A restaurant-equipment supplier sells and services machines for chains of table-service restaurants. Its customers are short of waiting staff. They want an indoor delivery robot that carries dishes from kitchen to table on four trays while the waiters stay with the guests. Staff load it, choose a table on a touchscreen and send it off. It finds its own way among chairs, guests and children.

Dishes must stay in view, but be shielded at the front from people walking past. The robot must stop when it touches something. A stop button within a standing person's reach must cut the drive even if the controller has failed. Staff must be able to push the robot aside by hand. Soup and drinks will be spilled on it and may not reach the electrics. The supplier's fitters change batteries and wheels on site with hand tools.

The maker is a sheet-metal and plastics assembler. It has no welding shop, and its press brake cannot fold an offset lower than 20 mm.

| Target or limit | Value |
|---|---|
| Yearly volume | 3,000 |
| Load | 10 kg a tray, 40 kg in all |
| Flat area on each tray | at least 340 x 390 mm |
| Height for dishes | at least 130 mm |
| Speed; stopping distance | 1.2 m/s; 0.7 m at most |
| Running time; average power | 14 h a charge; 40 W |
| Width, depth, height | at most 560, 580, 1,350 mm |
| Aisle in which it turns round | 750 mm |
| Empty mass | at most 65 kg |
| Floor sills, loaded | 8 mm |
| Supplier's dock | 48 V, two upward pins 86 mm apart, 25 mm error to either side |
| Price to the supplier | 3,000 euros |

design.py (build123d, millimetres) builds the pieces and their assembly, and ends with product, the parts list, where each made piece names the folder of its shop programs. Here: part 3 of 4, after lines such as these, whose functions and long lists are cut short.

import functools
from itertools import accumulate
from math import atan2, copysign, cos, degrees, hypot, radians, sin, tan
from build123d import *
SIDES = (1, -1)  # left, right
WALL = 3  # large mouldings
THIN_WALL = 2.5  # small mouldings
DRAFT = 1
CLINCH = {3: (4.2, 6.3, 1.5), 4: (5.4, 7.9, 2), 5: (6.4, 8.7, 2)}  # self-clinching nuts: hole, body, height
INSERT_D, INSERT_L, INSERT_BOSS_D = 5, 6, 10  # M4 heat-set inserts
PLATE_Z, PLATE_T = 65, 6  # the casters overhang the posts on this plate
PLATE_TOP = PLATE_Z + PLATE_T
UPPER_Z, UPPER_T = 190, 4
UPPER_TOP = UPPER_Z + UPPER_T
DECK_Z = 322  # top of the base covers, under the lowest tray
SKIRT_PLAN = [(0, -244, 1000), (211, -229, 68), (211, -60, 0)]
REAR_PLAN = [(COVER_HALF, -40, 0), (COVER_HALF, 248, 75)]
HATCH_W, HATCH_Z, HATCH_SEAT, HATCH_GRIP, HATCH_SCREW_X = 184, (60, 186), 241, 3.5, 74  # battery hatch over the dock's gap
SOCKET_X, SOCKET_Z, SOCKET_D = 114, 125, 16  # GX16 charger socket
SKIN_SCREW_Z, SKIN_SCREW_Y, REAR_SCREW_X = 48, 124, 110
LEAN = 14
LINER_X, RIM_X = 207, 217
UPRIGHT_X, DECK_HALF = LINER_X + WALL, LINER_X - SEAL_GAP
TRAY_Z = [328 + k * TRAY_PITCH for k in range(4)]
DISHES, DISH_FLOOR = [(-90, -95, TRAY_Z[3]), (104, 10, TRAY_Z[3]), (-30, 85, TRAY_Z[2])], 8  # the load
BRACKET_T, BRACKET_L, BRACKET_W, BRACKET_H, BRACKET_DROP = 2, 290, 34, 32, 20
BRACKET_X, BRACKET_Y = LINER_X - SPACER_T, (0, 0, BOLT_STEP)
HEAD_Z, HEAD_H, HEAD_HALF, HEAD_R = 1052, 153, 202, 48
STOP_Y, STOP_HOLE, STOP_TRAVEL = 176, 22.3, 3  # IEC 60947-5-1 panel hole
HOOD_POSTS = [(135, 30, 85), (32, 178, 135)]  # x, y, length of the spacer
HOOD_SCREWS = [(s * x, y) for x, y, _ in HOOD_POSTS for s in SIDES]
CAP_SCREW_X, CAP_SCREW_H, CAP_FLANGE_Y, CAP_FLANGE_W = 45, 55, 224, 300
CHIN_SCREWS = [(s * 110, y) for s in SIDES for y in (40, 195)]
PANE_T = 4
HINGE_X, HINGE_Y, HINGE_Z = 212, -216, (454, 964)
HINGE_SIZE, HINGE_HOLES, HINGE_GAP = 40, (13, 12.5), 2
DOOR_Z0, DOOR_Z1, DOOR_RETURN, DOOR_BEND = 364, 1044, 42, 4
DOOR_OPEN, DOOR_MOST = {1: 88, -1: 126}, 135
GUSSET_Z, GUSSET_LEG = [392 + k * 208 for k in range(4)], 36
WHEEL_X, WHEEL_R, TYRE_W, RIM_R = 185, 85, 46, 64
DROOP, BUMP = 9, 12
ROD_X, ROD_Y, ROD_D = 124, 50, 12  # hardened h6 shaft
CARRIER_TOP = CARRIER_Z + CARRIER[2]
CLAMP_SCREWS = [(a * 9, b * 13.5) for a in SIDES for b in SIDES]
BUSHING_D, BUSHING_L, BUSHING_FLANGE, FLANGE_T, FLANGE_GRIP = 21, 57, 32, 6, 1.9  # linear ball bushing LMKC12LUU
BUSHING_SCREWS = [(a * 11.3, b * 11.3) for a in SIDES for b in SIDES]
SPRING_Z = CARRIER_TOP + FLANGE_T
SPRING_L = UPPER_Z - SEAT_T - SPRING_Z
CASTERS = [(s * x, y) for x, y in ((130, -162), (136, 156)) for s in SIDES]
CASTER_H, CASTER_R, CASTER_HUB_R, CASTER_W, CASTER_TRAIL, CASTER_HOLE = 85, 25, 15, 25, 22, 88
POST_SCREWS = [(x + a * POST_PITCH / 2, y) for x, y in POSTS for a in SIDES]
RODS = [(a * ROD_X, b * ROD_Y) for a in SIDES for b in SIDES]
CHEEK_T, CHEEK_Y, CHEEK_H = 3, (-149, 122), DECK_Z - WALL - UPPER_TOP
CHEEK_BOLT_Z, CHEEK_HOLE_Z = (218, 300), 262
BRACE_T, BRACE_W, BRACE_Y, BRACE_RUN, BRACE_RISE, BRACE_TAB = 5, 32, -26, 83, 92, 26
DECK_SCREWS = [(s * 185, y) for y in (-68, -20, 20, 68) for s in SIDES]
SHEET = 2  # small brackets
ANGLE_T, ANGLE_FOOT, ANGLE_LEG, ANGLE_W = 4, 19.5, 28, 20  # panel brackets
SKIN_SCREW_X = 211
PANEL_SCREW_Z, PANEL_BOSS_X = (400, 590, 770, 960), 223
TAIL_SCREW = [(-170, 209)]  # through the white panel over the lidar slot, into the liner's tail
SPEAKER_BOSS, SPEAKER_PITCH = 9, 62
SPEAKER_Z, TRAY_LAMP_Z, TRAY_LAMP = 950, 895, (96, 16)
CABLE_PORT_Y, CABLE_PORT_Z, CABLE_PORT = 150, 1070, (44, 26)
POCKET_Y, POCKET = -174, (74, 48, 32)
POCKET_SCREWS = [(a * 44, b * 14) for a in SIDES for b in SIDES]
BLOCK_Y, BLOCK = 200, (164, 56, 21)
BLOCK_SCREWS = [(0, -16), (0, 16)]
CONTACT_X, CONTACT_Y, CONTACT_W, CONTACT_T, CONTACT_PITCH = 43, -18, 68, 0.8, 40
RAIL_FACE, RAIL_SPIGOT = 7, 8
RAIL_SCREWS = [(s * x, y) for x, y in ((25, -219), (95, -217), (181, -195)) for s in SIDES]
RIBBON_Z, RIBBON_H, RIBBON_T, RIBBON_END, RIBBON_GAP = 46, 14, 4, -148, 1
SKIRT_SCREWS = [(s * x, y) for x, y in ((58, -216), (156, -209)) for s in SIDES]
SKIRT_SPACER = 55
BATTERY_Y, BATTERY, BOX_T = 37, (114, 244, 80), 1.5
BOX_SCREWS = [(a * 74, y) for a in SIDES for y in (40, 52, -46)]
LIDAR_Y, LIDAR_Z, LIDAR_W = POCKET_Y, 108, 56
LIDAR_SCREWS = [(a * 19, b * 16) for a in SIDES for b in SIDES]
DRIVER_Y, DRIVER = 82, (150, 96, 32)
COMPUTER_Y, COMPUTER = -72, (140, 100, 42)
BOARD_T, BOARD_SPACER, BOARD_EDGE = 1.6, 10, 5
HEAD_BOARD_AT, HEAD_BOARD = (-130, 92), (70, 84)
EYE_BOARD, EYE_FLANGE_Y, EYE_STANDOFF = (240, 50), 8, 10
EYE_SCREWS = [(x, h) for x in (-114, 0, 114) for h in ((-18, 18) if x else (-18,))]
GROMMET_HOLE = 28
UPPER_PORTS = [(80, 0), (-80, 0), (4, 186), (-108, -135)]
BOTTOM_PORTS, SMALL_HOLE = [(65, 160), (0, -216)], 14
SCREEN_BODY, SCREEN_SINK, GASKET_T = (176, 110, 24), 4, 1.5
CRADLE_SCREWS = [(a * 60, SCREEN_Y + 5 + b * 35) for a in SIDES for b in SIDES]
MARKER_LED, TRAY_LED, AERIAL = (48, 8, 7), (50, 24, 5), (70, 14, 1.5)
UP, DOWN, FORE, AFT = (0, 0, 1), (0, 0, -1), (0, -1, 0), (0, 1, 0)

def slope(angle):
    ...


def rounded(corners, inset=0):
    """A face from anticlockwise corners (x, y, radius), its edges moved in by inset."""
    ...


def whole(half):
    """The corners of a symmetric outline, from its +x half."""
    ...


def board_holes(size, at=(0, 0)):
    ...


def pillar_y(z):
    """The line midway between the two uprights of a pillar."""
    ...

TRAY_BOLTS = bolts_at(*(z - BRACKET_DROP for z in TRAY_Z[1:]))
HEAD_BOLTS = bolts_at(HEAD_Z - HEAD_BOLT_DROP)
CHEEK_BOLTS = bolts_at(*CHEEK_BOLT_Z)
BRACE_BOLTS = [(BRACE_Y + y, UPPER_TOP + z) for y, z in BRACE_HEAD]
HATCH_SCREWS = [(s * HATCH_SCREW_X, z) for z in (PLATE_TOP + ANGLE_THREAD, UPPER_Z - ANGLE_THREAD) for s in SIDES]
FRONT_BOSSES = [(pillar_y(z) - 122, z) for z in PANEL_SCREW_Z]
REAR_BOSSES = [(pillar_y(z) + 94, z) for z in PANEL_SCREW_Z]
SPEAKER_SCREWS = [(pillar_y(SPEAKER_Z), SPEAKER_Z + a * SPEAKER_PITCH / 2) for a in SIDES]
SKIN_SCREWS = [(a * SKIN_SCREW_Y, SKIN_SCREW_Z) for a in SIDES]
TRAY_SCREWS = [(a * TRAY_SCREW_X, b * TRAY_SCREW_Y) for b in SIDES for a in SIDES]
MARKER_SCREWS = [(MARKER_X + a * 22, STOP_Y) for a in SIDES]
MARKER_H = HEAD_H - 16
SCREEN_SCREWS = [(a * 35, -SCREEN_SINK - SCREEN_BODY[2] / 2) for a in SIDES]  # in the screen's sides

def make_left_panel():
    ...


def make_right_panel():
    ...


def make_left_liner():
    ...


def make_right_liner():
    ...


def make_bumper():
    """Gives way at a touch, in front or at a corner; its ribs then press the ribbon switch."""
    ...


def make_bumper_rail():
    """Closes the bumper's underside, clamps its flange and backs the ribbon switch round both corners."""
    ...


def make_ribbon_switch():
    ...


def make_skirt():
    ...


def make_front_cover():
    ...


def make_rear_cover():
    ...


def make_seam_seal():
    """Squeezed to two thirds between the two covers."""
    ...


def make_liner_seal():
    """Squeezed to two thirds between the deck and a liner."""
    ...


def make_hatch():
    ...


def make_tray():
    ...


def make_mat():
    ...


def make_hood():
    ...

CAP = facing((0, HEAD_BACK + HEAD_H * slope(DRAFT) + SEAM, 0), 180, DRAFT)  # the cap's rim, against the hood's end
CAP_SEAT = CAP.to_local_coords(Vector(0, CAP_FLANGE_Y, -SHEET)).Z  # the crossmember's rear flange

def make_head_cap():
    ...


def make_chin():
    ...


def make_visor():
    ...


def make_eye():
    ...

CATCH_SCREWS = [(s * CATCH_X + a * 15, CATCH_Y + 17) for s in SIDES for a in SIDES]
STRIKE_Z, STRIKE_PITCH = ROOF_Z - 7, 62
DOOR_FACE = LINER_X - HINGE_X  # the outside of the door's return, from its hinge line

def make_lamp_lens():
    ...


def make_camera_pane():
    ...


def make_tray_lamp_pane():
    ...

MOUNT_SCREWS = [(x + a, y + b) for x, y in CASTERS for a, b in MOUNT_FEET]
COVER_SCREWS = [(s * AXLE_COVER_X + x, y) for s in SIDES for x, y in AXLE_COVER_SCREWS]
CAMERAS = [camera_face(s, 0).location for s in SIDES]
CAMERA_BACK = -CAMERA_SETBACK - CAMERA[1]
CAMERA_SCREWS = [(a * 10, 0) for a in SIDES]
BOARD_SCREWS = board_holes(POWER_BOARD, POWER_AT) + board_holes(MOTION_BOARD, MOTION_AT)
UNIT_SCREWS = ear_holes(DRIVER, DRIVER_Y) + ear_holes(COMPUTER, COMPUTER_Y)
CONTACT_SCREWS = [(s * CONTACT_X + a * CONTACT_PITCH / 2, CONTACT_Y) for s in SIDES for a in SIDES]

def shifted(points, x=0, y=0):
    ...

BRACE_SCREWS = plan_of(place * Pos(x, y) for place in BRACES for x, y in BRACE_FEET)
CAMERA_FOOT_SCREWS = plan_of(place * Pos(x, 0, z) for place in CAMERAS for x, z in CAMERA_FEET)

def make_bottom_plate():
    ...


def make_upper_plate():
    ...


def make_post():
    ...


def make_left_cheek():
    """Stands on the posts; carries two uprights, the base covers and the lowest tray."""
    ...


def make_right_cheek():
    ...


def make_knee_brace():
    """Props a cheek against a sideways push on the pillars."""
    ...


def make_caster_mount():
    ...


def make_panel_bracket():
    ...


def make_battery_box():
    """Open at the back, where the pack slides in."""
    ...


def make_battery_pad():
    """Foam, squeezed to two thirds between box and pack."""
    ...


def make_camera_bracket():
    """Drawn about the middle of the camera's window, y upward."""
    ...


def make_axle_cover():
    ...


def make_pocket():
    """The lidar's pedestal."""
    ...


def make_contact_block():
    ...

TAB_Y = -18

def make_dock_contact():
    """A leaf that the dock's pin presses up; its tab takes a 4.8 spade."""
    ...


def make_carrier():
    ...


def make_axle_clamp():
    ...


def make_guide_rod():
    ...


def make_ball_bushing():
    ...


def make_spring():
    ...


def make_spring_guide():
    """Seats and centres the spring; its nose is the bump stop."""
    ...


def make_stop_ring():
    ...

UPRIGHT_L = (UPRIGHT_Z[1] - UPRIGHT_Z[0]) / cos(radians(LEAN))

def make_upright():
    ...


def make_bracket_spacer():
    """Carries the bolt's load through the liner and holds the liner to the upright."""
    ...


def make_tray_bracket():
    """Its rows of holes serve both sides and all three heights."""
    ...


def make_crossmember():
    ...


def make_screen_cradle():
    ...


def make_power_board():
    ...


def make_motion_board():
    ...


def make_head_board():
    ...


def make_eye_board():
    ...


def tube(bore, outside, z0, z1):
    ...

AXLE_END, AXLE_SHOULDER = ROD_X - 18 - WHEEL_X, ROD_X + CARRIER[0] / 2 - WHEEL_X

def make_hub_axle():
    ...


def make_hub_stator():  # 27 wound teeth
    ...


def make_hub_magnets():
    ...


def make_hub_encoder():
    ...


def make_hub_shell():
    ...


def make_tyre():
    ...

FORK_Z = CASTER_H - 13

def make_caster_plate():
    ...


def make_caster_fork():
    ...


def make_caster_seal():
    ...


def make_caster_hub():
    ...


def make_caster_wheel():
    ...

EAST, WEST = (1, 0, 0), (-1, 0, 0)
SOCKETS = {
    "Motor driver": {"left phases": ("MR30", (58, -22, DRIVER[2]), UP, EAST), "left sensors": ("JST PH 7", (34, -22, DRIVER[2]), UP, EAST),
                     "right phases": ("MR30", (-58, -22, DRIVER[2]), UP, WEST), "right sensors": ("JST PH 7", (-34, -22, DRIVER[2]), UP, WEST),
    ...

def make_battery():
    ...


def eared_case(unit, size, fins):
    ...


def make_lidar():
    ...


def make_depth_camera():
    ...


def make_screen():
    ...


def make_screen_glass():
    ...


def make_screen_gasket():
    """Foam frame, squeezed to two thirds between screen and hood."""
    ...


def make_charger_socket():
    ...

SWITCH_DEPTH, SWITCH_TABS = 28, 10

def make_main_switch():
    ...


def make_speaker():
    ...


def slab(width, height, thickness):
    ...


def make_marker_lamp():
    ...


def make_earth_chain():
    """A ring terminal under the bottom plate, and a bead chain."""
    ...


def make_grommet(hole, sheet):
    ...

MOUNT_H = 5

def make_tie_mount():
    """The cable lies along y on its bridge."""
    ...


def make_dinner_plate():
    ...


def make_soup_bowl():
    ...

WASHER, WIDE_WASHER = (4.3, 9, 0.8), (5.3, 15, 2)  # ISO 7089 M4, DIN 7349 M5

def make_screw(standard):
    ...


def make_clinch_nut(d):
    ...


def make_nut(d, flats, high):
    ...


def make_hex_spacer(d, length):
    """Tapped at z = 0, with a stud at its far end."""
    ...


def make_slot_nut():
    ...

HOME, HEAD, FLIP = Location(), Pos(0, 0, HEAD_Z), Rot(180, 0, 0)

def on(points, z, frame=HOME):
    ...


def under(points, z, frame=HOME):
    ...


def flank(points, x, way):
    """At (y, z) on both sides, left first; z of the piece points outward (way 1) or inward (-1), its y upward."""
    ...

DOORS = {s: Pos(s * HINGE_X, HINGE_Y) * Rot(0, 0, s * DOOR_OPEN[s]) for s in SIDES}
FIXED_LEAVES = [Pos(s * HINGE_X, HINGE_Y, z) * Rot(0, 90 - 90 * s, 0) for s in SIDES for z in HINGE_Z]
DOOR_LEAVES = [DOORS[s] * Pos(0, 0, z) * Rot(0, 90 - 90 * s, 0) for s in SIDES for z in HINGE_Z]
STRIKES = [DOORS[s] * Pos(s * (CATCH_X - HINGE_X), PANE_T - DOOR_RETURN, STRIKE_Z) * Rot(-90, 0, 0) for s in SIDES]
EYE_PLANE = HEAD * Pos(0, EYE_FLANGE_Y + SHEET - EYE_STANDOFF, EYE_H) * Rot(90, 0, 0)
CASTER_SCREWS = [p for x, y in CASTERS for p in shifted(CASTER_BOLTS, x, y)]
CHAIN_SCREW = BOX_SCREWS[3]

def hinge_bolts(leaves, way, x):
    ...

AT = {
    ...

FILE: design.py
    "Gusset": [DOORS[s] * Pos(s * (DOOR_FACE - PANE_T), PANE_T - DOOR_RETURN, z) * Rot(0, 0, 45 + 45 * s) for s in SIDES for z in GUSSET_Z],
    "Strike": STRIKES,
    "Hinge frame leaf": FIXED_LEAVES,
    "Hinge door leaf": DOOR_LEAVES,
    "Pane washer": hinge_bolts(FIXED_LEAVES, 1, DOOR_FACE - PANE_T),
    "Door washer": hinge_bolts(DOOR_LEAVES, -1, DOOR_FACE - PANE_T),
}

SCREWS = {  # machine screws have a dry locking patch, which the standards' names don't say
    "Lower post screw": ("ISO4762 M6x16", under(POST_SCREWS, PLATE_Z)),
    "Upper post screw": ("ISO4762 M6x16", on(POST_SCREWS, UPPER_TOP + CHEEK_T)),
    "Lower rod screw": ("ISO7380 M5x12", under(RODS, PLATE_Z - WIDE_WASHER[2])),
    "Upper rod screw": ("ISO7380 M5x12", on(RODS, UPPER_TOP + WIDE_WASHER[2])),
    "Bushing screw": ("ISO4762 M4x10", [p for bushing in AT["Ball bushing"] for p in on(BUSHING_SCREWS, FLANGE_GRIP, bushing)]),
    "Clamp screw": ("ISO4762 M5x25", [p for clamp in AT["Axle clamp"] for p in under(CLAMP_SCREWS, 0, clamp)]),
    "Mount screw": ("ISO4762 M5x12", under(MOUNT_SCREWS, PLATE_Z)),
    "Caster screw": ("ISO4762 M5x10", under(CASTER_SCREWS, CASTER_H - 2.5)),
    "Box screw": ("ISO4762 M5x12", [Pos(*p, PLATE_Z - (p == CHAIN_SCREW)) * FLIP for p in BOX_SCREWS]),
    "Axle cover screw": ("ISO4762 M3x6", under(COVER_SCREWS, PLATE_Z - THIN_WALL)),
    "Pocket screw": ("ISO4762 M3x6", under(shifted(POCKET_SCREWS, y=POCKET_Y), PLATE_Z - THIN_WALL)),
    "Block screw": ("ISO4762 M4x25", under(shifted(BLOCK_SCREWS, y=BLOCK_Y), PLATE_Z - BLOCK[2])),
    "Contact screw": ("TAPPING 3.5x9.5", under(shifted(CONTACT_SCREWS, y=BLOCK_Y), PLATE_Z - BLOCK[2] - CONTACT_T)),
    "Angle screw": ("ISO7380 M4x8", [angle * Pos(-ANGLE_FOOT, 0, -ANGLE_T) * FLIP for angle in AT["Panel bracket"]]),
    "Rail screw": ("ISO7380 M4x10", under(RAIL_SCREWS, PLATE_Z - WALL - THIN_WALL)),
    "Skirt screw": ("ISO7380 M4x12", under(SKIRT_SCREWS, PLATE_Z)),
    "Lidar screw": ("ISO4762 M3x20", under(shifted(LIDAR_SCREWS, y=LIDAR_Y), PLATE_Z + POCKET[2] - THIN_WALL)),
    "Unit screw": ("ISO7380 M4x6", on(UNIT_SCREWS + CAMERA_FOOT_SCREWS, UPPER_TOP + SHEET)),
    "Camera screw": ("ISO7380 M3x8", [p for frame in CAMERAS for p in under(CAMERA_SCREWS, CAMERA_BACK - SHEET, frame)]),
    "Base board screw": ("ISO7380 M3x6", on(BOARD_SCREWS, UPPER_TOP + BOARD_SPACER + BOARD_T)),
    "Brace screw": ("ISO4762 M4x10", on(BRACE_SCREWS, UPPER_TOP + BRACE_T) + flank(BRACE_BOLTS, LINER_X - BRACE_T, -1)),
    "Cheek bolt": ("ISO4762 M5x8", flank(CHEEK_BOLTS, LINER_X, -1)),
    "Bracket bolt": ("ISO7380 M5x16", flank(TRAY_BOLTS + HEAD_BOLTS, BRACKET_X - BRACKET_T, -1)),
    "Deck screw": ("ISO7380 M4x8", on(DECK_SCREWS, DECK_Z)),
    "Rear cover screw": ("ISO7380 M4x8", [Pos(s * REAR_SCREW_X, REAR_PLAN[1][1] - 1, SKIN_SCREW_Z) * Rot(-90, 0, 0) for s in SIDES]),
    "Hatch screw": ("ISO7380 M4x8", [Pos(x, HATCH_SEAT + HATCH_GRIP, z) * Rot(-90, 0, 0) for x, z in HATCH_SCREWS]),
    "Speaker screw": ("TAPPING 3.5x9.5", flank(SPEAKER_SCREWS, UPRIGHT_X + SPEAKER_BOSS + SHEET, 1)),
    "Panel screw": ("TAPPING 3.5x25", flank(REAR_BOSSES, LINER_X, -1)),
    "Pane screw": ("TAPPING 3.5x32", flank(FRONT_BOSSES, LINER_X - PANE_T - WASHER[2], -1)),
    "Tail screw": ("TAPPING 3.5x13", flank(TAIL_SCREW, PANEL_BOSS_X + THIN_WALL, 1)),
    "Panel foot screw": ("ISO7380 M4x8", flank(SKIN_SCREWS, SKIN_SCREW_X + THIN_WALL, 1)),
    "Low tray screw": ("ISO7380 M4x20", on(TRAY_SCREWS, TRAY_Z[0] + THIN_WALL)),
    "Tray screw": ("ISO7380 M4x8", [p for z in TRAY_Z[1:] for p in on(TRAY_SCREWS, z + THIN_WALL)]),
    "Head board screw": ("ISO7380 M3x6", on(board_holes(HEAD_BOARD), BOARD_T, AT["Head board"][0]) + on(EYE_SCREWS, BOARD_T, EYE_PLANE)),
    "Cradle screw": ("ISO7380 M4x8", on(CRADLE_SCREWS, SHEET, HEAD)),
    "Screen screw": ("ISO7380 M4x8", [AT["Screen"][0] * p for p in flank(SCREEN_SCREWS, SCREEN_BODY[0] / 2 + SHEET, 1)]),
    "Cap screw": ("TAPPING 3.5x13", under([(s * CAP_SCREW_X, CAP_SCREW_H) for s in SIDES], CAP_SEAT - SHEET, HEAD * CAP.location)),
    "Marker screw": ("TAPPING 3.5x9.5", under(MARKER_SCREWS, MARKER_H - SHEET, HEAD)),
    "Hood screw": ("ISO7380 M4x8", under(HOOD_SCREWS, -SHEET, HEAD)),
    "Chin screw": ("ISO7380 M4x8", under(CHIN_SCREWS, -SHEET - THIN_WALL, HEAD)),
    "Catch screw": ("ISO7380 M3x10", on(CATCH_SCREWS, DOOR_Z1)),
    "Strike screw": ("ISO7380 M3x8", [p for frame in STRIKES for p in under([(a * STRIKE_PITCH / 2, 0) for a in SIDES], -PANE_T, frame)]),
    "Pane hinge screw": ("ISO7380 M4x10", hinge_bolts(FIXED_LEAVES, 1, DOOR_FACE - PANE_T - WASHER[2])),
    "Door hinge screw": ("ISO7380 M4x10", hinge_bolts(DOOR_LEAVES, -1, DOOR_FACE - PANE_T - WASHER[2])),
}
AT.update({name: places for name, (_, places) in SCREWS.items()})


def placed(name, piece=None):
    """All copies of a piece; a screw is made from its standard."""
    piece = piece or make_screw(SCREWS[name][0])
    return [place * piece for place in AT[name]]


def every(*names):
    return [f"{name}-{k + 1}" for name in names for k in range(len(AT[name]))]


def share(k, among, *names):
    """The copies that belong to the k-th of several like units."""
    return [copy for name in names for i, copy in enumerate(every(name)) if i * among // len(AT[name]) == k]


# ---------------------------------------------------------------- parts list

BLACK, GLOSS, SLATE, SMOKE = "#1b1c1f plastic", "#101014 plastic", "#20262e plastic", "#2e1808 clear"
COATED, ZINC = "black paint", "zinc steel"
MADE = {
    "ABS": {"Left panel": "white paint", "Right panel": "white paint", "Left liner": BLACK, "Right liner": BLACK, "Skirt": SLATE,
            "Front cover": SLATE, "Rear cover": SLATE, "Hatch": SLATE, "Bumper rail": BLACK,
            "Tray": "#1e252c plastic", "Hood": BLACK, "Head cap": GLOSS, "Chin": BLACK, "Axle cover": "#e4e0d4 plastic", "Pocket": "#e4e0d4 plastic"},
    "ABS V0": {"Contact block": BLACK},
    "TPE": {"Bumper": "#333b43 plastic"},
    "PC": {"Lamp lens": "#f04a14 plastic"},
    "acetal (POM)": {"Spring guide": "white plastic"},
    "acrylic": {"Visor": "#0b0b1c plastic", "Eye": "#22b8ff plastic", "Camera pane": "#0c0610 clear", "Marker pane": "#0c0610 clear",
                "Tray lamp pane": "#c9ccd0 plastic",
                "Side pane": SMOKE, "Roof": SMOKE, "Left door": SMOKE, "Right door": SMOKE,
                "Gusset": "clear"},
    "silicone": {"Mat": "#1a2027 plastic"},
    "rubber NR": {"Stop ring": "black rubber"},
    "foam": {name: "black rubber" for name in ("Screen gasket", "Battery pad", "Seam seal", "Liner seal")},
    "mild steel S235": {"Upper plate": ZINC, "Post": ZINC, "Left cheek": ZINC, "Right cheek": ZINC, "Knee brace": ZINC, "Caster mount": ZINC,
                        "Panel bracket": ZINC, "Strike": COATED},
    "structural steel S355": {"Bottom plate": COATED, "Axle clamp": ZINC},
    "steel DC01": {"Battery box": ZINC, "Camera bracket": ZINC, "Tray bracket": COATED},
    "hardened shaft steel": {"Guide rod": "steel"},
    "spring steel": {"Spring": "blackened steel"},
    "phosphor bronze": {"Dock contact": "brass"},  # the contacts are gold-flashed
    "aluminium 6061-T6": {"Carrier": "aluminium", "Bracket spacer": "aluminium"},
    "aluminium 6063-T6": {"Upright": "aluminium"},
    "aluminium 5052-H32": {"Crossmember": "aluminium", "Screen cradle": "aluminium"},
    "FR4": {name: "green plastic" for name in ("Power board", "Motion board", "Head board", "Eye board")},
}
PITCH = {3: 0.5, 4: 0.7, 5: 0.8, 16: 1, 22: 1}


def thread(d, z0, z1, at=(0, 0), male=False):
    return {"male": male, "d": d, "pitch": PITCH[d], "from": [*at, z0], "to": [*at, z1]}


def cross_thread(d, x0, x1, at):
    return {"male": False, "d": d, "pitch": PITCH[d], "from": [x0, *at], "to": [x1, *at]}


def leaf_threads(way):
    return [cross_thread(4, DOOR_FACE, 0, (way * HINGE_HOLES[0], a * HINGE_HOLES[1])) for a in SIDES]


def unit(bought, material, finish, grams, *threads):
    return {"bought": bought, "material": material, "finish": finish, "grams": grams, **({"threads": list(threads)} if threads else {})}


def hex_spacer(d, length, grams):
    return unit(f"hexagon spacer M{d} x {length}, male and female", "steel", ZINC, grams, thread(d, 0, 2.5 * d),
                thread(d, length, length + 1.5 * d, male=True))


HUB = "6.5 inch hub servo motor 48 V 160 W, 8 N m, with encoder, Hall sensors and tyre"
CASTER = "swivel plate castor 50 mm, 40 kg, soft tread, ball bearings"
HINGE = "torque hinge 40 x 40, 0.3 N m, with 135 degree stop"
PANEL_PC = "7 inch touchscreen computer 1024 x 600, 12 V 8 W"
STOP = "low-profile latching emergency stop switch 22 mm, normally closed, 24 V 3 A"
DARK_SCREWS = ("Lower rod screw", "Bracket bolt", "Panel screw", "Chin screw", "Catch screw", "Strike screw")
BOUGHT = {
    "Hub axle": unit(HUB, "steel", "steel", 260),
    "Hub stator": unit(HUB, "steel", "copper", 1350),
    "Hub encoder": unit(HUB, "FR4", "green plastic", 30),
    "Hub inner ring": unit(HUB, "steel", "steel", 14),
    "Hub outer ring": unit(HUB, "steel", "steel", 26),
    "Hub magnets": unit(HUB, "steel", "steel", 240),
    "Hub shell": unit(HUB, "aluminium", "aluminium", 750),
    "Tyre": unit(HUB, "rubber", "black rubber", 480),
    "Caster plate": unit(CASTER, "steel", "blackened steel", 105),
    "Caster seal": unit(CASTER, "PA6", "#d9861c plastic", 2),
    "Caster fork": unit(CASTER, "steel", "blackened steel", 115),
    "Caster hub": unit(CASTER, "aluminium", "aluminium", 38),
    "Caster wheel": unit(CASTER, "TPU", "#4a3c32 plastic", 32),
    "Hinge frame leaf": unit(HINGE, "zinc", COATED, 28, *leaf_threads(1)),
    "Hinge door leaf": unit(HINGE, "zinc", COATED, 24, *leaf_threads(-1)),
    "Catch": unit("magnetic door catch 15 N", "ABS", BLACK, 22, *(thread(3, 0, -9, (a * 15, 17)) for a in SIDES)),
    "Battery": unit("lithium battery pack 48 V 18 Ah with thermistor on its protection board, XT60 lead", "PVC", "#1668c8 plastic", 5500),
    "Motor driver": unit("two-channel hub servo driver 48 V 15 A, CAN, with logic supply, wired stop input and brake resistor",
                         "aluminium", COATED, 450),
    "Computer": unit("fanless navigation computer 12 V 10 W", "aluminium", "aluminium", 650),
    "Lidar": unit("scanning lidar 25 m, 5 V 2 W, with USB lead", "PC", GLOSS, 110, *(thread(3, 0, 8, p) for p in LIDAR_SCREWS)),
    "Depth camera": unit("stereo depth camera, USB 5 V 1.5 W", "aluminium", "dark grey paint", 60,
                         *(thread(3, CAMERA_BACK, CAMERA_BACK + 8, p) for p in CAMERA_SCREWS)),
    "Marker camera": unit("infrared marker camera 120 degrees, USB 5 V 1 W", "ABS", BLACK, 20),
    "Screen": unit(PANEL_PC, "aluminium", COATED, 420,
                   *(cross_thread(4, s * SCREEN_BODY[0] / 2, s * (SCREEN_BODY[0] / 2 - 9), p) for s in SIDES for p in SCREEN_SCREWS)),
    "Screen glass": unit(PANEL_PC, "glass", "#8fd0f5 plastic", 110),
    "Aerial": unit("self-adhesive 2.4 GHz antenna with U.FL lead", "FR4", BLACK, 3),
    "Stop switch": unit(STOP, "PA6", BLACK, 28, thread(22, 0, -16, male=True)),
    "Stop button": unit(STOP, "PA6", "#3a3c42 plastic", 10),
    "Stop nut": unit("panel nut M22 x 1", "brass", "chrome", 6, thread(22, 0, 3)),

    "Charger socket": unit("GX16 panel socket, 3 poles, 125 V 7 A", "zinc", "chrome", 10, thread(SOCKET_D, 0, -10, male=True)),
    "Socket nut": unit("panel nut M16 x 1", "brass", "chrome", 3, thread(SOCKET_D, 0, 3)),
    "Main switch": unit("snap-in rocker switch for a 30 x 11 cut-out, 60 V DC 16 A", "PA6", BLACK, 9),
    "Ribbon switch": unit("four-wire ribbon safety edge switch 520 mm, 24 V 50 mA", "PVC", "yellow plastic", 45),
    "Speaker": unit("boxed speaker 8 ohm 2 W", "ABS", BLACK, 30),
    "Marker lamp": unit("amber LED module 5 V 0.3 W with JST PH socket", "PC", "white plastic", 3),
    "Tray lamp": unit("white LED module 12 V 0.5 W", "PC", "white plastic", 5),
    "Earth chain": unit("antistatic bead chain on an M5 ring terminal", "stainless steel 304", "stainless steel", 6),
    "Small grommet": unit("grommet for a 14 hole in 6 mm", "rubber", "black rubber", 1),
    "Plate grommet": unit("grommet for a 28 hole in 4 mm", "rubber", "black rubber", 2),
    "Cheek grommet": unit("grommet for a 28 hole in 3 mm", "rubber", "black rubber", 2),
    **{f"{where} tie mount": unit("self-adhesive cable tie mount 19 x 19", "PA6", "white plastic", 1)
       for where in ("Box", "Deck", "Motor", "Pillar", "Head")},
    "Dinner plate": {**unit("porcelain plate 196 mm", "ceramic", "white paint", 380), "prop": True},
    "Soup bowl": {**unit("porcelain soup bowl 120 mm", "ceramic", "white paint", 270), "prop": True},
    "Slot nut": unit("spring-ball slot nut M5 for 6 mm slots, self-holding", "steel", ZINC, 3, thread(5, -0.4, -5.2)),
    "Ball bushing": unit("linear ball bearing LMKC12LUU, 12 x 21 x 57 with centre flange, sealed and greased", "steel", "steel", 90),
    "Rod washer": unit("thick washer DIN 7349, 5.3 x 15 x 2", "steel", "blackened steel", 2.4),
    "Board spacer": hex_spacer(3, BOARD_SPACER, 2),
    "Skirt spacer": hex_spacer(4, SKIRT_SPACER, 18),
    "Front hood spacer": hex_spacer(4, HOOD_POSTS[0][2], 28),
    "Rear hood spacer": hex_spacer(4, HOOD_POSTS[1][2], 44),
    **{name: {"bought": "CLINCH M5"} for name in ("Caster nut", "Mount nut", "Box nut")},
    **{name: {"bought": "CLINCH M4"} for name in ("Cheek nut", "Tray nut", "Head nut")},
    **{name: {"bought": f"INSERT M4x{INSERT_L}"} for name in ("Skirt insert", "Hood insert")},
    **{name: {"bought": "ISO7089 M4"} for name in ("Pane washer", "Door washer")},
    "Nylon washer": {"bought": "NYLON M4"},
    "Standoff": {"bought": f"STANDOFF M3x{EYE_STANDOFF}"},
    **{name: {"bought": standard, "finish": "blackened steel" if name in DARK_SCREWS else ZINC} for name, (standard, _) in SCREWS.items()},
}
PIECES = {name: {"folder": name.lower().replace(" ", "_"), "material": material, "finish": finish} for material, named in MADE.items()
          for name, finish in named.items()} | BOUGHT


# ---------------------------------------------------------------- bodies, joins and joints

HANDS = list(enumerate(("left", "right")))
HUB_FIXED, HUB_TURNING = ("Hub axle", "Hub stator", "Hub encoder", "Hub inner ring"), ("Hub shell", "Hub magnets", "Hub outer ring", "Tyre")


def joined(name, hosts, how):
    """Joins the copies of a piece to their hosts, an equal share to each."""
    return [[copy, host, how] for k, host in enumerate(hosts) for copy in share(k, len(hosts), name)]


CHEEKS, LINERS, LEAVES = (every(f"Left {name}", f"Right {name}") for name in ("cheek", "liner", "door"))
JOINS = [join for name, hosts, how in (
    ("Caster nut", every("Caster mount"), "press"), ("Mount nut", every("Caster mount"), "press"), ("Box nut", every("Battery box"), "press"),
    ("Cheek nut", CHEEKS, "press"), ("Battery pad", every("Battery box"), "glue"),
    ("Tray nut", every("Tray bracket"), "press"), ("Head nut", every("Crossmember"), "press"), ("Standoff", every("Crossmember"), "press"),
    ("Skirt insert", every("Skirt"), "press"), ("Hood insert", every("Hood"), "press"),
    ("Main switch", every("Rear cover"), "snap"), ("Mat", every("Tray"), "rests"), ("Ribbon switch", every("Bumper rail"), "glue"),
    ("Camera pane", every("Front cover"), "glue"), ("Lamp lens", every("Front cover"), "glue"), ("Marker lamp", every("Lamp lens"), "glue"),
    ("Tray lamp", LINERS, "glue"), ("Tray lamp pane", every("Tray lamp"), "glue"), ("Aerial", every("Head cap"), "glue"),
    ("Visor", every("Hood"), "glue"), ("Eye", every("Hood"), "glue"), ("Marker pane", every("Hood"), "glue"),
    ("Screen gasket", every("Screen"), "glue"), ("Seam seal", every("Front cover"), "glue"), ("Liner seal", every("Front cover"), "glue"),
    ("Box tie mount", every("Battery box"), "glue"), ("Deck tie mount", every("Upper plate"), "glue"), ("Pillar tie mount", LINERS, "glue"),
    ("Motor tie mount", every("Upper plate"), "glue"), ("Head tie mount", every("Crossmember"), "glue"), ("Side pane", every("Roof"), "glue"),
    ("Gusset", LEAVES, "glue"),
) for join in joined(name, hosts, how)]
JOINS += joined("Dinner plate", [f"Mat-{TRAY_Z.index(z) + 1}" for *_, z in DISHES], "rests") + joined("Soup bowl", every("Dinner plate")[:2], "rests")

BODIES, JOINTS, STOPS, DRIVES, SPRINGS = {"frame": ["Bottom plate-1"], "stop button": ["Stop button-1"]}, [], [], [], []
for (k, hand), s in zip(HANDS, SIDES):
    carrier, wheel, door, suspension = (f"{hand} {what}" for what in ("carrier", "wheel", "door", "suspension"))
    shut, wide = -DOOR_OPEN[s], DOOR_MOST - DOOR_OPEN[s]
    leaves = [f"Hinge frame leaf-{2 * k + 1}", f"Hinge door leaf-{2 * k + 1}"]
    BODIES[carrier] = share(k, 2, "Carrier", "Axle clamp", "Clamp screw", "Ball bushing", "Bushing screw", *HUB_FIXED) + share(2 + k, 4, "Stop ring")
    BODIES[wheel] = share(k, 2, *HUB_TURNING)
    BODIES[door] = [LEAVES[k], *share(k, 2, "Gusset", "Strike", "Strike screw", "Hinge door leaf", "Door hinge screw", "Door washer")]
    JOINTS += [  # a wheel droops only into a dip of the floor
        {"name": suspension, "type": "slide", "on": "frame", "moves": carrier, "at": [s * ROD_X, ROD_Y, CARRIER_TOP], "axis": UP,
         "range": [-DROOP, BUMP]},
        {"name": wheel, "type": "hinge", "on": carrier, "moves": wheel, "at": [s * WHEEL_X, 0, WHEEL_R], "axis": EAST},
        {"name": door, "type": "hinge", "on": "frame", "moves": door, "at": [s * HINGE_X, HINGE_Y, HINGE_Z[0]], "axis": [0, 0, s],
         "range": [shut, wide], "holds_by": leaves}]
    STOPS += [
        {"joint": suspension, "at": -DROOP, "between": [f"Carrier-{k + 1}", f"Stop ring-{2 * k + 1}"]},
        {"joint": suspension, "at": BUMP, "between": [f"Stop ring-{2 * k + 5}", f"Spring guide-{2 * k + 1}"]},
        {"joint": door, "at": shut, "between": [f"Strike-{k + 1}", f"Catch-{k + 1}"]},
        {"joint": door, "at": wide, "between": leaves}]
    DRIVES.append({"joint": wheel, "by": [f"Hub stator-{k + 1}", f"Hub magnets-{k + 1}"], "rated": 8, "peak": 15,
                   "speed": round(degrees(1200 / WHEEL_R)), "brake": False})
    SPRINGS += [{"copy": copy, "from": ["frame", [*rod, SPRING_Z + SPRING_L]], "to": [carrier, [*rod, SPRING_Z]]}
                for copy, rod in zip(share(k, 2, "Spring"), RODS[2 * k:])]
for k, (x, y) in enumerate(CASTERS, 1):
    BODIES[f"caster fork {k}"], BODIES[f"caster wheel {k}"] = [f"Caster fork-{k}"], [f"Caster hub-{k}", f"Caster wheel-{k}"]
    JOINTS += [
        {"name": f"caster swivel {k}", "type": "hinge", "on": "frame", "moves": f"caster fork {k}", "at": [x, y, FORK_Z], "axis": UP},
        {"name": f"caster wheel {k}", "type": "hinge", "on": f"caster fork {k}", "moves": f"caster wheel {k}", "at": [x, y + CASTER_TRAIL, CASTER_R],
         "axis": EAST}]
JOINTS.append({"name": "stop", "type": "slide", "on": "frame", "moves": "stop button", "at": [0, STOP_Y, HEAD_Z + HEAD_H], "axis": DOWN,
               "range": [0, STOP_TRAVEL], "holds_by": ["Stop switch-1", "Stop button-1"]})
STOPS += [{"joint": "stop", "at": end, "between": ["Stop button-1", "Stop switch-1"]} for end in (0, STOP_TRAVEL)]


# ---------------------------------------------------------------- order of assembly

def place_of(copy):
    name, _, number = copy.rpartition("-")
    return AT[name][int(number) - 1]


def point(copy, local=(0, 0, 0)):
    return [round(v, 3) for v in (place_of(copy) * Pos(local)).position]


def heading(copy, local=UP):
    return [round(v, 5) + 0.0 for v in (place_of(copy) * Pos(local)).position - place_of(copy).position]


def put(copies, way=UP, travel=40):
    return {"put": every(copies) if isinstance(copies, str) else copies, "from": way, "travel": travel}


def axial(copies, travel=25, local=UP):
    """Steps that bring each copy in along its own axis."""
    copies = every(copies) if isinstance(copies, str) else copies
    ways = dict.fromkeys(tuple(heading(copy, local)) for copy in copies)
    return [put([copy for copy in copies if tuple(heading(copy, local)) == way], way, travel) for way in ways]


def bench(name, first, *steps):
    return {"group": name, "steps": [{"put": [first]}, *steps]}


def angles(*pairs):
    """Steps that screw on pairs of panel brackets."""
    brackets, screws = ([f"{name}-{2 * pair + k}" for pair in pairs for k in (1, 2)] for name in ("Panel bracket", "Angle screw"))
    return axial(brackets, 40, DOWN) + axial(screws)


UP_PILLAR = (0, sin(radians(LEAN)), cos(radians(LEAN)))


def upright_steps(k):
    """The nuts are set to a gauge on the bench, where their spring balls keep them; the upright is bolted on at once."""
    nuts, bolts = (share(k // 2, 2, name)[k % 2::2] for name in ("Slot nut", "Cheek bolt"))
    return [bench(f"upright {k + 1}", f"Upright-{k + 1}", *(put([nut], UP_PILLAR, UPRIGHT_L) for nut in nuts)),
            put([f"@upright {k + 1}"], UP_PILLAR, 150), *axial(bolts)]


def bracket_steps(k):
    """A tray bracket goes on with its own two spacers and bolts."""
    spacers, bolts = (share(k + k // 3, 8, name) for name in ("Bracket spacer", "Bracket bolt"))
    return [bench(f"bracket {k + 1}", f"Tray bracket-{k + 1}", *axial(share(k, 6, "Tray nut"))), *axial(spacers),
            put([f"@bracket {k + 1}"], WEST if k < 3 else EAST), *axial(bolts)]


def at_head(name):
    return share(3, 8, name) + share(7, 8, name)


ORDER = [
    {"put": ["Bottom plate-1"]}, put("Small grommet", UP, 15),
    *(bench(f"mount {k + 1}", f"Caster mount-{k + 1}", *axial(share(k, 4, "Caster nut", "Mount nut"))) for k in range(4)),
    *(put([f"@mount {k + 1}"]) for k in range(4)), *axial("Mount screw"),
    *(put(share(k, 4, "Caster plate", "Caster seal", "Caster fork", "Caster hub", "Caster wheel"), DOWN) for k in range(4)), *axial("Caster screw"),
    put("Pocket", DOWN), *axial("Pocket screw"), put("Lidar"), *axial("Lidar screw", 55),
    bench("dock", "Contact block-1", put("Dock contact", DOWN), *axial("Contact screw")), put(["@dock"], DOWN), *axial("Block screw", 40),
    *angles(0, 1, 2, 4),
    put("Guide rod"), *axial(share(0, 2, "Rod washer")), *axial("Lower rod screw"), put(share(0, 2, "Stop ring"), UP, 130),
    put("Carrier", UP, 130), put("Ball bushing", UP, 130), *axial("Bushing screw"),
    put(share(1, 2, "Stop ring"), UP, 90), put("Spring", UP, 90), put("Spring guide", UP, 70),
    put("Post"), *axial("Lower post screw"),
    bench("box", "Battery box-1", put("Box nut"), put("Box tie mount"), put("Battery pad", DOWN, 90)), put(["@box"], UP, 130),
    put("Earth chain", DOWN), *axial("Box screw"),
    put("Battery", AFT, 340), *angles(3),
    bench("deck", "Upper plate-1", put("Plate grommet", UP, 15), put("Board spacer"), *axial("Deck tie mount"), put("Motor tie mount", DOWN),
          *angles(5)),
    put(["@deck"]), *axial(share(1, 2, "Rod washer")), *axial("Upper rod screw"),  # a press holds the plate down on the springs meanwhile
    put("Knee brace"), *axial(share(0, 2, "Brace screw")),
    *(bench(f"{hand} wall", CHEEKS[k], *axial(share(k, 2, "Cheek nut"))) for k, hand in HANDS), put(["@left wall"], EAST, 90),
    put(["@right wall"], WEST, 90),
    *axial("Upper post screw"), *axial(share(1, 2, "Brace screw")), *axial("Cheek grommet", 15),
    *(put(share(k, 2, *HUB_FIXED, *HUB_TURNING), DOWN, 130) for k, _ in HANDS), put("Axle clamp", DOWN), *axial("Clamp screw"),
    put("Axle cover", DOWN), *axial("Axle cover screw"),
    put(every("Motor driver", "Computer", "Camera bracket")), *axial("Unit screw"), *axial("Depth camera"), *axial("Camera screw", 12),
    put(every("Power board", "Motion board")), *axial("Base board screw"),
    *(step for k in range(4) for step in upright_steps(k)),
    bench("apron", "Skirt-1", put("Skirt insert", DOWN), put("Skirt spacer", DOWN)), put(["@apron"], FORE, 160), *axial("Skirt screw"),
    put("Bumper", DOWN, 80), bench("edge", "Bumper rail-1", put("Ribbon switch")), put(["@edge"], DOWN, 80), *axial("Rail screw", 45),
    bench("front", "Front cover-1", *axial("Camera pane", 15, DOWN), put("Lamp lens", FORE), put("Marker lamp", AFT, 20), put("Seam seal", AFT)),
    put(["@front"], FORE, 260),
    bench("rear", "Rear cover-1", *axial("Main switch", 40), *axial("Charger socket"), *axial("Socket nut")), put(["@rear"], AFT, 260),
    *axial("Deck screw"), *axial("Rear cover screw"), put("Liner seal"),
    put("Hatch", AFT), *axial("Hatch screw"),
    *(bench(f"{hand} lining", LINERS[k], *axial(share(k, 2, "Speaker", "Tray lamp", "Pillar tie mount")), *axial(share(k, 2, "Speaker screw")),
            *axial(share(k, 2, "Tray lamp pane"), 15, DOWN)) for k, hand in HANDS),
    put(["@left lining"], UP_PILLAR, 950), put(["@right lining"], UP_PILLAR, 950),
    *(step for k in range(6) for step in bracket_steps(k)),
    bench("bridge", "Crossmember-1", *axial("Head nut"), *axial("Standoff", 15, DOWN), put("Head tie mount"), put("Head board"),
          put("Eye board", FORE), *axial("Head board screw"),
          put("Screen cradle"), *axial("Cradle screw"), put(every("Screen", "Screen glass"), UP, 60), *axial("Screen screw"),
          *axial("Screen gasket")),
    *axial(at_head("Bracket spacer")), put(["@bridge"], UP, 120), *axial(at_head("Bracket bolt")),
    bench("back", "Head cap-1", *axial("Aerial")), put(["@back"], AFT, 80), *axial("Cap screw"),
    bench("crown", "Hood-1", put("Hood insert", DOWN), put(every("Front hood spacer", "Rear hood spacer"), DOWN),
          put(every("Stop switch", "Stop button")), put("Stop nut", DOWN),
          put("Marker camera", DOWN), *axial("Marker screw"), put("Marker pane"), *axial("Visor"), *axial("Eye")),
    put(["@crown"], (0, -slope(1.2 * DRAFT), 1), 170), *axial("Hood screw"), put("Chin", DOWN, 40), *axial("Chin screw", 35),
    put("Left panel", EAST, 120), put("Right panel", WEST, 120), *axial("Panel screw", 35), *axial("Panel foot screw"), *axial("Tail screw", 35),
    put("Side pane", FORE, 300), *axial("Nylon washer"), *axial("Pane screw", 45),
    bench("lid", "Roof-1", put("Catch", DOWN), *axial("Catch screw")), {"put": ["@lid"], "path": [[0, 0, 5], [0, -260, 0]]},
    *(step for k in range(4) for step in ({"put": [f"Tray-{k + 1}"], "path": [[0, 0, 15], [0, -520, 0]]},
                                          put(every("Low tray screw", "Tray screw")[4 * k:4 * k + 4], UP, 50),
                                          {"put": [f"Mat-{k + 1}"], "path": [[0, 0, 15], [0, -520, 0]]})),
    *(bench(f"{hand} leaf", LEAVES[k], *axial(share(k, 2, "Gusset"), 30, (0.7071, 0.7071, 0)), *axial(share(k, 2, "Strike")),
            *axial(share(k, 2, "Strike screw"))) for k, hand in HANDS),
    *(put(share(k, 4, "Hinge frame leaf", "Hinge door leaf"), EAST if k < 2 else WEST) for k in range(4)), *axial("Pane washer"),
    *axial("Pane hinge screw"),
    *(put([f"@{hand} leaf"], heading(LEAVES[k], FORE), 25) for k, hand in HANDS), *axial("Door washer"), *axial("Door hinge screw"),
    *({"put": [dish], "path": [[0, 0, 25], [0, 480, 0]]} for dish in every("Dinner plate", "Soup bowl")),
]


# ---------------------------------------------------------------- wiring

# Rails
#   48 V, 7.5 A: pack > Battery > 10 A fuse > Main switch; charged through Dock or Charger, a diode each and a 3 A fuse
#   48 V drive, 6.7 A (12.5 A for seconds): two DC relays in series, the second bridged by a precharge PTC > Drive supply > motor driver
#   12 V, 2.4 A: converter > Right loom > computer (by USB on to lidar and cameras) and head board; > Driver stop > the driver's logic
#   5 V, 0.7 A: converter > Link > motion board > Marker lamps; > Right loom > amplifier
#   The thin wires to lamps and eyes lie behind 0.5 A resettable fuses on the motion and head boards
# Motors, Hall sensors and encoders: Left motor, Right motor > motor driver, which also brakes; driver > CAN > motion board > Serial > computer
# Stop button: Stop > head board > Right loom > both relay coils, which cut the pack off at once, and > Driver stop > the driver's wired stop input:
#   the driver brakes at 1.2 m/s2 into its resistor, then shorts the windings
# Bumper: a closed loop through the ribbon switch > motion board > Link; a touch or a broken wire drops the first relay and the stop input
# Charger: a bridge in its plug does the same. The controller reads dock, charger, pack and drive volts through Link
# Screen: Screen > head board; network in Left loom; Marker camera and Aerial plug into it. Eyes, speakers and tray lamps: head board

def socket(copy, name):
    plug, mouth, way, row = SOCKETS[copy.rpartition("-")[0]][name]
    return terminal(copy, plug, mouth, way, row=heading(copy, row))


def header(board, reference, **more):
    return {"board": f"{board} board-1", "ref": reference, **more}


def terminal(copy, by, at, out, **more):
    return {"on": copy, "by": by, "at": point(copy, at), "out": heading(copy, out), **more}


def tie(where, number, bundle):
    copy = f"{where} tie mount-{number}"
    return {"tie": copy, "at": point(copy, (0, 0, MOUNT_H + bundle / 2)), "along": heading(copy, AFT)}


def wires(start, end, size, nets, amps=0.05, first=1):
    """Pin to pin, from pin first of the start; nets as "net:colour", and "-" for an empty pin."""
    pairs = [(pin, *net.split(":")) for pin, net in enumerate(nets.split(), first) if net != "-"]
    return [[net, f"{start}.{pin}", f"{end}.{k}", f"{size} {colour}", amps] for k, (pin, net, colour) in enumerate(pairs, 1)]


def jumper(name, after, start, end, via, conductors, cover=None, **holds):
    run = ["a", *via, "b"]
    kind = {"cables": [{**conductors, "from": "a", "to": "b"}]} if isinstance(conductors, dict) else {"wires": wires("a", "b", *conductors)}
    return {"name": name, "after": after, "ends": {"a": start, "b": end}, "holds": holds, "runs": [{"via": run, "cover": cover} if cover else run],
            **kind}


def motor_harness(k, hand, s):
    return {
        "name": f"{hand.capitalize()} motor", "after": BASE_WIRED,
        "ends": {"hub": terminal(f"Hub axle-{k + 1}", "lead", (0, 0, AXLE_END), DOWN), "phases": socket("Motor driver-1", f"{hand} phases"),
                 "sensors": socket("Motor driver-1", f"{hand} sensors")},
        "holds": {"t": tie("Motor", k + 1, 7), "y": {"at": [s * 56, 34, 278], "along": [-s, 2, 0]}},
        "runs": [{"via": ["hub", 220, [s * 76, -30, 88], [s * 78, -100, 135], "t", 165, [s * 80, 0, UPPER_TOP], [s * 74, 4, 250], "y"],
                  "cover": "braid"}, ["y", 53, "phases"], ["y", 65, "sensors"]],
        "wires": wires("hub", "phases", "AWG18 silicone", "U:yellow V:green W:blue", 7)
        + wires("hub", "sensors", "AWG28 silicone", "VCC:red 0V:black HALL_U:yellow HALL_V:green HALL_W:blue A:white B:grey", first=4)}


def pillar_loom(k, hand, s, ends, holds, runs, conductors):
    """What climbs a pillar, joined near its top by the leads of the speaker and the tray lamp."""
    side = hand[0].upper()
    return {
        "name": f"{hand.capitalize()} loom", "after": BASE_WIRED,
        "ends": {**ends, "pillar": header("Head", f"J{k + 5}", keyed="either socket will do"),
                 "speaker": terminal(f"Speaker-{k + 1}", "solder", (s * 13, 25, 6), AFT),
                 "lamp": terminal(f"Tray lamp-{k + 1}", "solder", (-s * 14, 0, TRAY_LED[2]), UP)},
        "holds": {**holds, **{f"p{n}": tie("Pillar", 6 * k + n, 5.5 if n == 6 else 4.5) for n in range(1, 7)}},
        "runs": [*runs, ["p1", 131, "p2", 131, "p3", 131, "p4", 131, "p5", 146, [s * 230, pillar_y(SPEAKER_Z) + 8, SPEAKER_Z], "p6"],
                 ["lamp", 135, [s * 230, pillar_y(SPEAKER_Z) - 12, SPEAKER_Z], "p6"], ["speaker", 31, "p6"]],
        "wires": wires("pillar", "speaker", "AWG26", f"{side}P:white {side}N:blue", 0.5) + wires("pillar", "lamp", "AWG26", "ANODE:red LAMP:black",
                first=3) + conductors}


BASE_WIRED, HEAD_WIRED = "Base board screw-1", "Screen gasket-1"
USB = {"kind": "USB cable", "d": 3.5, "amps": 0.4}
RIBBON_BACK = rounded(whole(SKIRT_PLAN), RAIL_FACE).bounding_box().min.Y
REAR_PORT, CHEEK_PORT = UPPER_PORTS[2], [pillar_y(CHEEK_HOLE_Z), CHEEK_HOLE_Z]


def rear_port(x, y):
    return [REAR_PORT[0] + x, REAR_PORT[1] + y, UPPER_TOP]


HARNESSES = [
    jumper("Battery", BASE_WIRED, header("Power", "J1"), terminal("Battery-1", "lead", (-25, BATTERY[1] / 2, 20), AFT),
           [235, [-18, 184, 256], rear_port(-6, 0), [-18, 196, 110]], ("AWG16 silicone", "GND:black BAT:red", 7.5)),
    jumper("Main switch", BASE_WIRED, header("Power", "J2"),
           terminal("Main switch-1", "spade 6.3", (0, 0, -SWITCH_DEPTH), DOWN, row=heading("Main switch-1", EAST), pitch=SWITCH_TABS),
           [200, [-30, 168, 250], rear_port(0, -7), [-18, 172, 170], "t", 140, [-100, 168, 160], [-114, 180, 128]],
           ("AWG16 silicone", "FUSED:red +48V:orange", 7.5), t=tie("Deck", 10, 6)),
    {"name": "Dock", "after": BASE_WIRED,
     "ends": {"board": header("Power", "J3"),
              **{pole: terminal(f"Dock contact-{k}", "spade 4.8", (0, TAB_Y, -CONTACT_T / 2), FORE) for k, pole in ((1, "plus"), (2, "minus"))}},
     "holds": {"t": tie("Deck", 9, 3.5), "y": {"at": [*BOTTOM_PORTS[0], PLATE_Z - 5], "along": DOWN}},
     "runs": [["board", 175, [-22, 204, 242], rear_port(0, 7), [20, 188, 174], "t", 150, [72, 172, 150], "y"], ["y", 58, [58, 140, 45], "plus"],
              ["y", 130, [50, 146, 52], [-30, 144, 48], "minus"]],
     "wires": [["DOCK", "board.1", "plus.1", "AWG20 red", 2], ["GND", "board.3", "minus.1", "AWG20 black", 2]]},
    jumper("Charger", "Socket nut-1", header("Power", "J4"), terminal("Charger socket-1", "solder", (0, 0, -14), DOWN),
           [300, [-30, 208, 256], rear_port(5, 5), [30, 198, 162], [100, 196, 140]], ("AWG20", "CHARGER:red - GND:black PLUGGED:white", 2)),
    jumper("Bumper", "Rail screw-1", header("Motion", "J4"), terminal("Ribbon switch-1", "lead", (0, RIBBON_BACK, RIBBON_Z), AFT),
           [175, [32, 194, 234], rear_port(7, -2), [18, 160, 162], "t1", 87, "t2", 87, "t3", 260, [14, -110, 125], [0, LIDAR_Y, 101.5],
            [*BOTTOM_PORTS[1], PLATE_TOP + 15], [*BOTTOM_PORTS[1], PLATE_Z - 5]],
           ("AWG26", "FEED:red OUTER:yellow - INNER:white GND:black"), "tape", **{f"t{n}": tie("Box", 4 - n, 3.5) for n in (1, 2, 3)}),
    jumper("Drive supply", BASE_WIRED, header("Power", "J5"), socket("Motor driver-1", "supply"), [95, [-76, 122, 260]],
           ("AWG16 silicone", "GND:black DRIVE:red", 6.7)),
    jumper("Driver stop", BASE_WIRED, header("Power", "J9"), socket("Motor driver-1", "logic"), [70, [-37, 125, 246]],
           ("AWG24", "COIL:white STOP:orange GND:black +12V:yellow", 0.2)),
    jumper("Link", BASE_WIRED, header("Power", "J8"), header("Motion", "J1"), [115, [4, 154, 244]],
           ("AWG24", "+5V:red GND:black ENABLE:white RUN:green LEVEL:blue CLOSE:grey BUS:orange DOCKED:yellow PLUGGED:brown", 0.2), "tape"),
    jumper("CAN", BASE_WIRED, header("Motion", "J2"), socket("Motor driver-1", "can"), [90, [66, 130, 252]],
           ("AWG24", "CANH:yellow CANL:green GND:black"), "twisted"),
    jumper("Serial", BASE_WIRED, header("Motion", "J3"), socket("Computer-1", "serial"), [85, [108, 132, 228], "t1", 72, "t2", 90, [106, -32, 210]],
           ("AWG24", "GND:black TX:white RX:green RESET:blue"), "tape", t1=tie("Deck", 3, 4), t2=tie("Deck", 4, 4)),
    *(motor_harness(k, hand, s) for (k, hand), s in zip(HANDS, SIDES)),
    *(jumper(f"{hand.capitalize()} camera", BASE_WIRED, socket(f"Depth camera-{k + 1}", "usb"), socket("Computer-1", f"{hand} camera"),
             [115, [s * 116, -180, 220], "t", 80], USB, t=tie("Deck", k + 1, 3.5))
      for (k, hand), s in zip(HANDS, SIDES)),
    jumper("Lidar", BASE_WIRED, terminal("Lidar-1", "lead", (-LIDAR_W / 2, 12, 12), WEST), socket("Computer-1", "lidar"),
           [395, [-80, -135, 122], [-104, -108, 140], [*UPPER_PORTS[3], UPPER_TOP], [-130, -105, 248], [-130, -75, 222]], USB),
    {**pillar_loom(0, "left", 1, {"computer": socket("Computer-1", "network"), "screen": socket("Screen-1", "network")},
                   {f"h{n}": tie("Head", n, 5.5 if n == 1 else 3) for n in (1, 2, 3)},
                   [["computer", 260, [LINER_X, *CHEEK_PORT], [230, pillar_y(300), 300], "p1"],
                    ["p6", 155, [LINER_X, CABLE_PORT_Y, CABLE_PORT_Z], "h1", 165, [62, 145, 1085], "screen"],
                    ["h1", 105, "h2", 128, "h3", 122, [-122, 150, 1088], "pillar"]], []),
     "cables": [{"kind": "Cat6 slim patch cable", "d": 3.6, "from": "computer", "to": "screen"}]},
    pillar_loom(1, "right", -1, {"rail": header("Power", "J6"), "feed": header("Power", "J7"), "computer": socket("Computer-1", "supply"),
                                 "head": header("Head", "J1")},
                {"t1": tie("Deck", 6, 5), "t2": tie("Deck", 7, 5), "y": {"at": [-180, 142, 1082], "along": [2, -1, 1]}},
                [["rail", 75, [-124, 126, 228], "t1"],
                 ["feed", 70, [-141, 126, 228], "t1", 84, "t2", 108, [-116, -10, 214], [-100, -40, 216], "computer"],
                 {"via": ["t2", 290, [-165, -16, 208], [-168, -56, 228], [-LINER_X, *CHEEK_PORT], [-230, pillar_y(300), 300], "p1"], "cover": "tape"},
                 ["p6", 105, [-LINER_X, CABLE_PORT_Y, CABLE_PORT_Z], "y", 60, [-162, 120, 1092], "head"], ["y", 55, [-155, 132, 1090], "pillar"]],
                wires("rail", "computer", "AWG22", "+12V:yellow GND:black", 1.2) + wires("feed", "head", "AWG22",
                        "+12V:yellow +5V:red GND:black STOP:orange", 1.4)),
    {"name": "Marker lamps", "after": BASE_WIRED,
     "ends": {"board": header("Motion", "J5"), **{hand: socket(f"Marker lamp-{k + 1}", "supply") for k, hand in HANDS}},
     "holds": {"t1": tie("Deck", 5, 3), "t2": tie("Deck", 8, 3), "y": {"at": [152, -190, 200], "along": FORE}},
     "runs": [{"via": ["board", 103, [132, 142, 226], "t1", 160, "t2", 123, [153, -120, 200], "y"], "cover": "tape"},
              ["y", 100, [150, -208, 222], [128, -204, 216], "left"],
              ["y", 365, [120, -208, 200], [70, -165, 197], [-70, -165, 197], [-122, -205, 199], "right"]],
     "wires": [wire for k, hand in HANDS for wire in wires("board", hand, "AWG26", "ANODE:red LAMP:black", first=2 * k + 1)]},
    jumper("Screen", HEAD_WIRED, header("Head", "J3"), socket("Screen-1", "supply"), [105, [-90, 84, 1102]],
           ("AWG24", "+12V:yellow GND:black LEFT:white RIGHT:red WINK:blue LIGHT:green", 0.7)),
    jumper("Eyes", HEAD_WIRED, header("Head", "J4"), header("Eye", "J1", keyed="either way round"),
           [90, [-108, 36, 1080], "t", 145, [-20, 20, 1110], [-4, 8, 1134]],
           ("AWG26", "ANODE>+12V:red EYES>GND:black", 0.12), t=tie("Head", 5, 2.5)),
    jumper("Stop", HEAD_WIRED, header("Head", "J2"), terminal("Stop switch-1", "spade 4.8", (0, 0, -36), DOWN, row=EAST, pitch=8),
           [90, [-102, 148, 1082], "t", 165, [10, 170, 1085]],
           ("AWG22", "+12V:yellow STOP:orange"), t=tie("Head", 4, 3.5)),
    jumper("Marker camera", "Marker screw-1", socket("Screen-1", "marker"), terminal("Marker camera-1", "lead", (0, 0, -9), DOWN),
           [150, [-55, 155, 1115]],
           ("AWG28", "VBUS:red D-:white D+:green GND:black", 0.2), "twisted"),
    jumper("Aerial", "Cap screw-1", {**socket("Screen-1", "aerial"), "exit": heading("Screen-1", AFT)},
           terminal("Aerial-1", "lead", (-25, 0, AERIAL[2]), UP), [130, [20, 185, 1150]], {"kind": "coax", "d": 1.13}),
]


if __name__ == "__main__":
    assembly = Compound(children=[
        *placed("Bottom plate", make_bottom_plate()),  # Bottom plate
        *placed("Upper plate", make_upper_plate()),  # Upper plate
        *placed("Post", make_post()),  # Post
        *placed("Left cheek", make_left_cheek()),  # Left cheek
        *placed("Right cheek", make_right_cheek()),  # Right cheek
        *placed("Cheek nut", make_clinch_nut(4)),  # Cheek nut
        *placed("Knee brace", make_knee_brace()),  # Knee brace
        *placed("Caster mount", make_caster_mount()),  # Caster mount
        *placed("Caster nut", make_clinch_nut(5)),  # Caster nut
        *placed("Mount nut", make_clinch_nut(5)),  # Mount nut
        *placed("Caster plate", make_caster_plate()),  # Caster plate
        *placed("Caster seal", make_caster_seal()),  # Caster seal
        *placed("Caster fork", make_caster_fork()),  # Caster fork
        *placed("Caster hub", make_caster_hub()),  # Caster hub
        *placed("Caster wheel", make_caster_wheel()),  # Caster wheel
        *placed("Panel bracket", make_panel_bracket()),  # Panel bracket
        *placed("Axle cover", make_axle_cover()),  # Axle cover
        *placed("Pocket", make_pocket()),  # Pocket
        *placed("Main switch", make_main_switch()),  # Main switch
        *placed("Contact block", make_contact_block()),  # Contact block
        *placed("Dock contact", make_dock_contact()),  # Dock contact
        *placed("Earth chain", make_earth_chain()),  # Earth chain
        *placed("Small grommet", make_grommet(SMALL_HOLE, PLATE_T)),  # Small grommet
        *placed("Plate grommet", make_grommet(GROMMET_HOLE, UPPER_T)),  # Plate grommet
        *placed("Cheek grommet", make_grommet(GROMMET_HOLE, CHEEK_T)),  # Cheek grommet
        *placed("Hub axle", make_hub_axle()),  # Hub axle
        *placed("Hub stator", make_hub_stator()),  # Hub stator
        *placed("Hub encoder", make_hub_encoder()),  # Hub encoder
        *placed("Hub shell", make_hub_shell()),  # Hub shell
        *placed("Hub magnets", make_hub_magnets()),  # Hub magnets
        *placed("Tyre", make_tyre()),  # Tyre
        *placed("Hub inner ring", tube(17, 25.9, 0, 10)),  # Hub inner ring
        *placed("Hub outer ring", tube(26, 35, 0, 10)),  # Hub outer ring
        *placed("Carrier", make_carrier()),  # Carrier
        *placed("Axle clamp", make_axle_clamp()),  # Axle clamp
        *placed("Guide rod", make_guide_rod()),  # Guide rod
        *placed("Rod washer", tube(*WIDE_WASHER[:2], 0, WIDE_WASHER[2])),  # Rod washer
        *placed("Ball bushing", make_ball_bushing()),  # Ball bushing
        *placed("Spring", make_spring()),  # Spring
        *placed("Spring guide", make_spring_guide()),  # Spring guide
        *placed("Stop ring", make_stop_ring()),  # Stop ring
        *placed("Battery", make_battery()),  # Battery
        *placed("Battery box", make_battery_box()),  # Battery box
        *placed("Battery pad", make_battery_pad()),  # Battery pad
        *placed("Box nut", make_clinch_nut(5)),  # Box nut
        *placed("Lidar", make_lidar()),  # Lidar
        *placed("Motor driver", eared_case("Motor driver", DRIVER, 5)),  # Motor driver
        *placed("Computer", eared_case("Computer", COMPUTER, 15)),  # Computer
        *placed("Board spacer", make_hex_spacer(3, BOARD_SPACER)),  # Board spacer
        *placed("Power board", make_power_board()),  # Power board
        *placed("Motion board", make_motion_board()),  # Motion board
        *placed("Camera bracket", make_camera_bracket()),  # Camera bracket
        *placed("Depth camera", make_depth_camera()),  # Depth camera
        *placed("Box tie mount", make_tie_mount()),  # Box tie mount
        *placed("Deck tie mount", make_tie_mount()),  # Deck tie mount
        *placed("Motor tie mount", make_tie_mount()),  # Motor tie mount
        *placed("Pillar tie mount", make_tie_mount()),  # Pillar tie mount
        *placed("Head tie mount", make_tie_mount()),  # Head tie mount
        *placed("Bumper", make_bumper()),  # Bumper
        *placed("Skirt", make_skirt()),  # Skirt
        *placed("Front cover", make_front_cover()),  # Front cover
        *placed("Rear cover", make_rear_cover()),  # Rear cover
        *placed("Seam seal", make_seam_seal()),  # Seam seal
        *placed("Liner seal", make_liner_seal()),  # Liner seal
        *placed("Hatch", make_hatch()),  # Hatch
        *placed("Left liner", make_left_liner()),  # Left liner
        *placed("Right liner", make_right_liner()),  # Right liner
        *placed("Left panel", make_left_panel()),  # Left panel
        *placed("Right panel", make_right_panel()),  # Right panel
        *placed("Bumper rail", make_bumper_rail()),  # Bumper rail
        *placed("Ribbon switch", make_ribbon_switch()),  # Ribbon switch
        *placed("Skirt insert", tube(4, INSERT_D, -INSERT_L, 0)),  # Skirt insert
        *placed("Skirt spacer", make_hex_spacer(4, SKIRT_SPACER)),  # Skirt spacer
        *placed("Camera pane", make_camera_pane()),  # Camera pane
        *placed("Lamp lens", make_lamp_lens()),  # Lamp lens
        *placed("Marker lamp", make_marker_lamp()),  # Marker lamp
        *placed("Charger socket", make_charger_socket()),  # Charger socket
        *placed("Socket nut", make_nut(SOCKET_D, 19, 3)),  # Socket nut
        *placed("Upright", make_upright()),  # Upright
        *placed("Slot nut", make_slot_nut()),  # Slot nut
        *placed("Bracket spacer", make_bracket_spacer()),  # Bracket spacer
        *placed("Speaker", make_speaker()),  # Speaker
        *placed("Tray lamp pane", make_tray_lamp_pane()),  # Tray lamp pane
        *placed("Tray lamp", slab(*TRAY_LED)),  # Tray lamp
        *placed("Tray bracket", make_tray_bracket()),  # Tray bracket
        *placed("Tray nut", make_clinch_nut(4)),  # Tray nut
        *placed("Tray", make_tray()),  # Tray
        *placed("Mat", make_mat()),  # Mat
        *placed("Dinner plate", make_dinner_plate()),  # Dinner plate
        *placed("Soup bowl", make_soup_bowl()),  # Soup bowl
        *placed("Crossmember", make_crossmember()),  # Crossmember
        *placed("Screen cradle", make_screen_cradle()),  # Screen cradle
        *placed("Hood", make_hood()),  # Hood
        *placed("Chin", make_chin()),  # Chin
        *placed("Head nut", make_clinch_nut(4)),  # Head nut
        *placed("Standoff", tube(3, CLINCH[3][0], 0, EYE_STANDOFF)),  # Standoff
        *placed("Head board", make_head_board()),  # Head board
        *placed("Eye board", make_eye_board()),  # Eye board
        *placed("Screen", make_screen()),  # Screen
        *placed("Screen glass", make_screen_glass()),  # Screen glass
        *placed("Screen gasket", make_screen_gasket()),  # Screen gasket
        *placed("Head cap", make_head_cap()),  # Head cap
        *placed("Aerial", slab(*AERIAL)),  # Aerial
        *placed("Visor", make_visor()),  # Visor
        *placed("Eye", make_eye()),  # Eye
        *placed("Hood insert", tube(4, INSERT_D, -INSERT_L, 0)),  # Hood insert
        *placed("Front hood spacer", make_hex_spacer(4, HOOD_POSTS[0][2])),  # Front hood spacer
        *placed("Rear hood spacer", make_hex_spacer(4, HOOD_POSTS[1][2])),  # Rear hood spacer
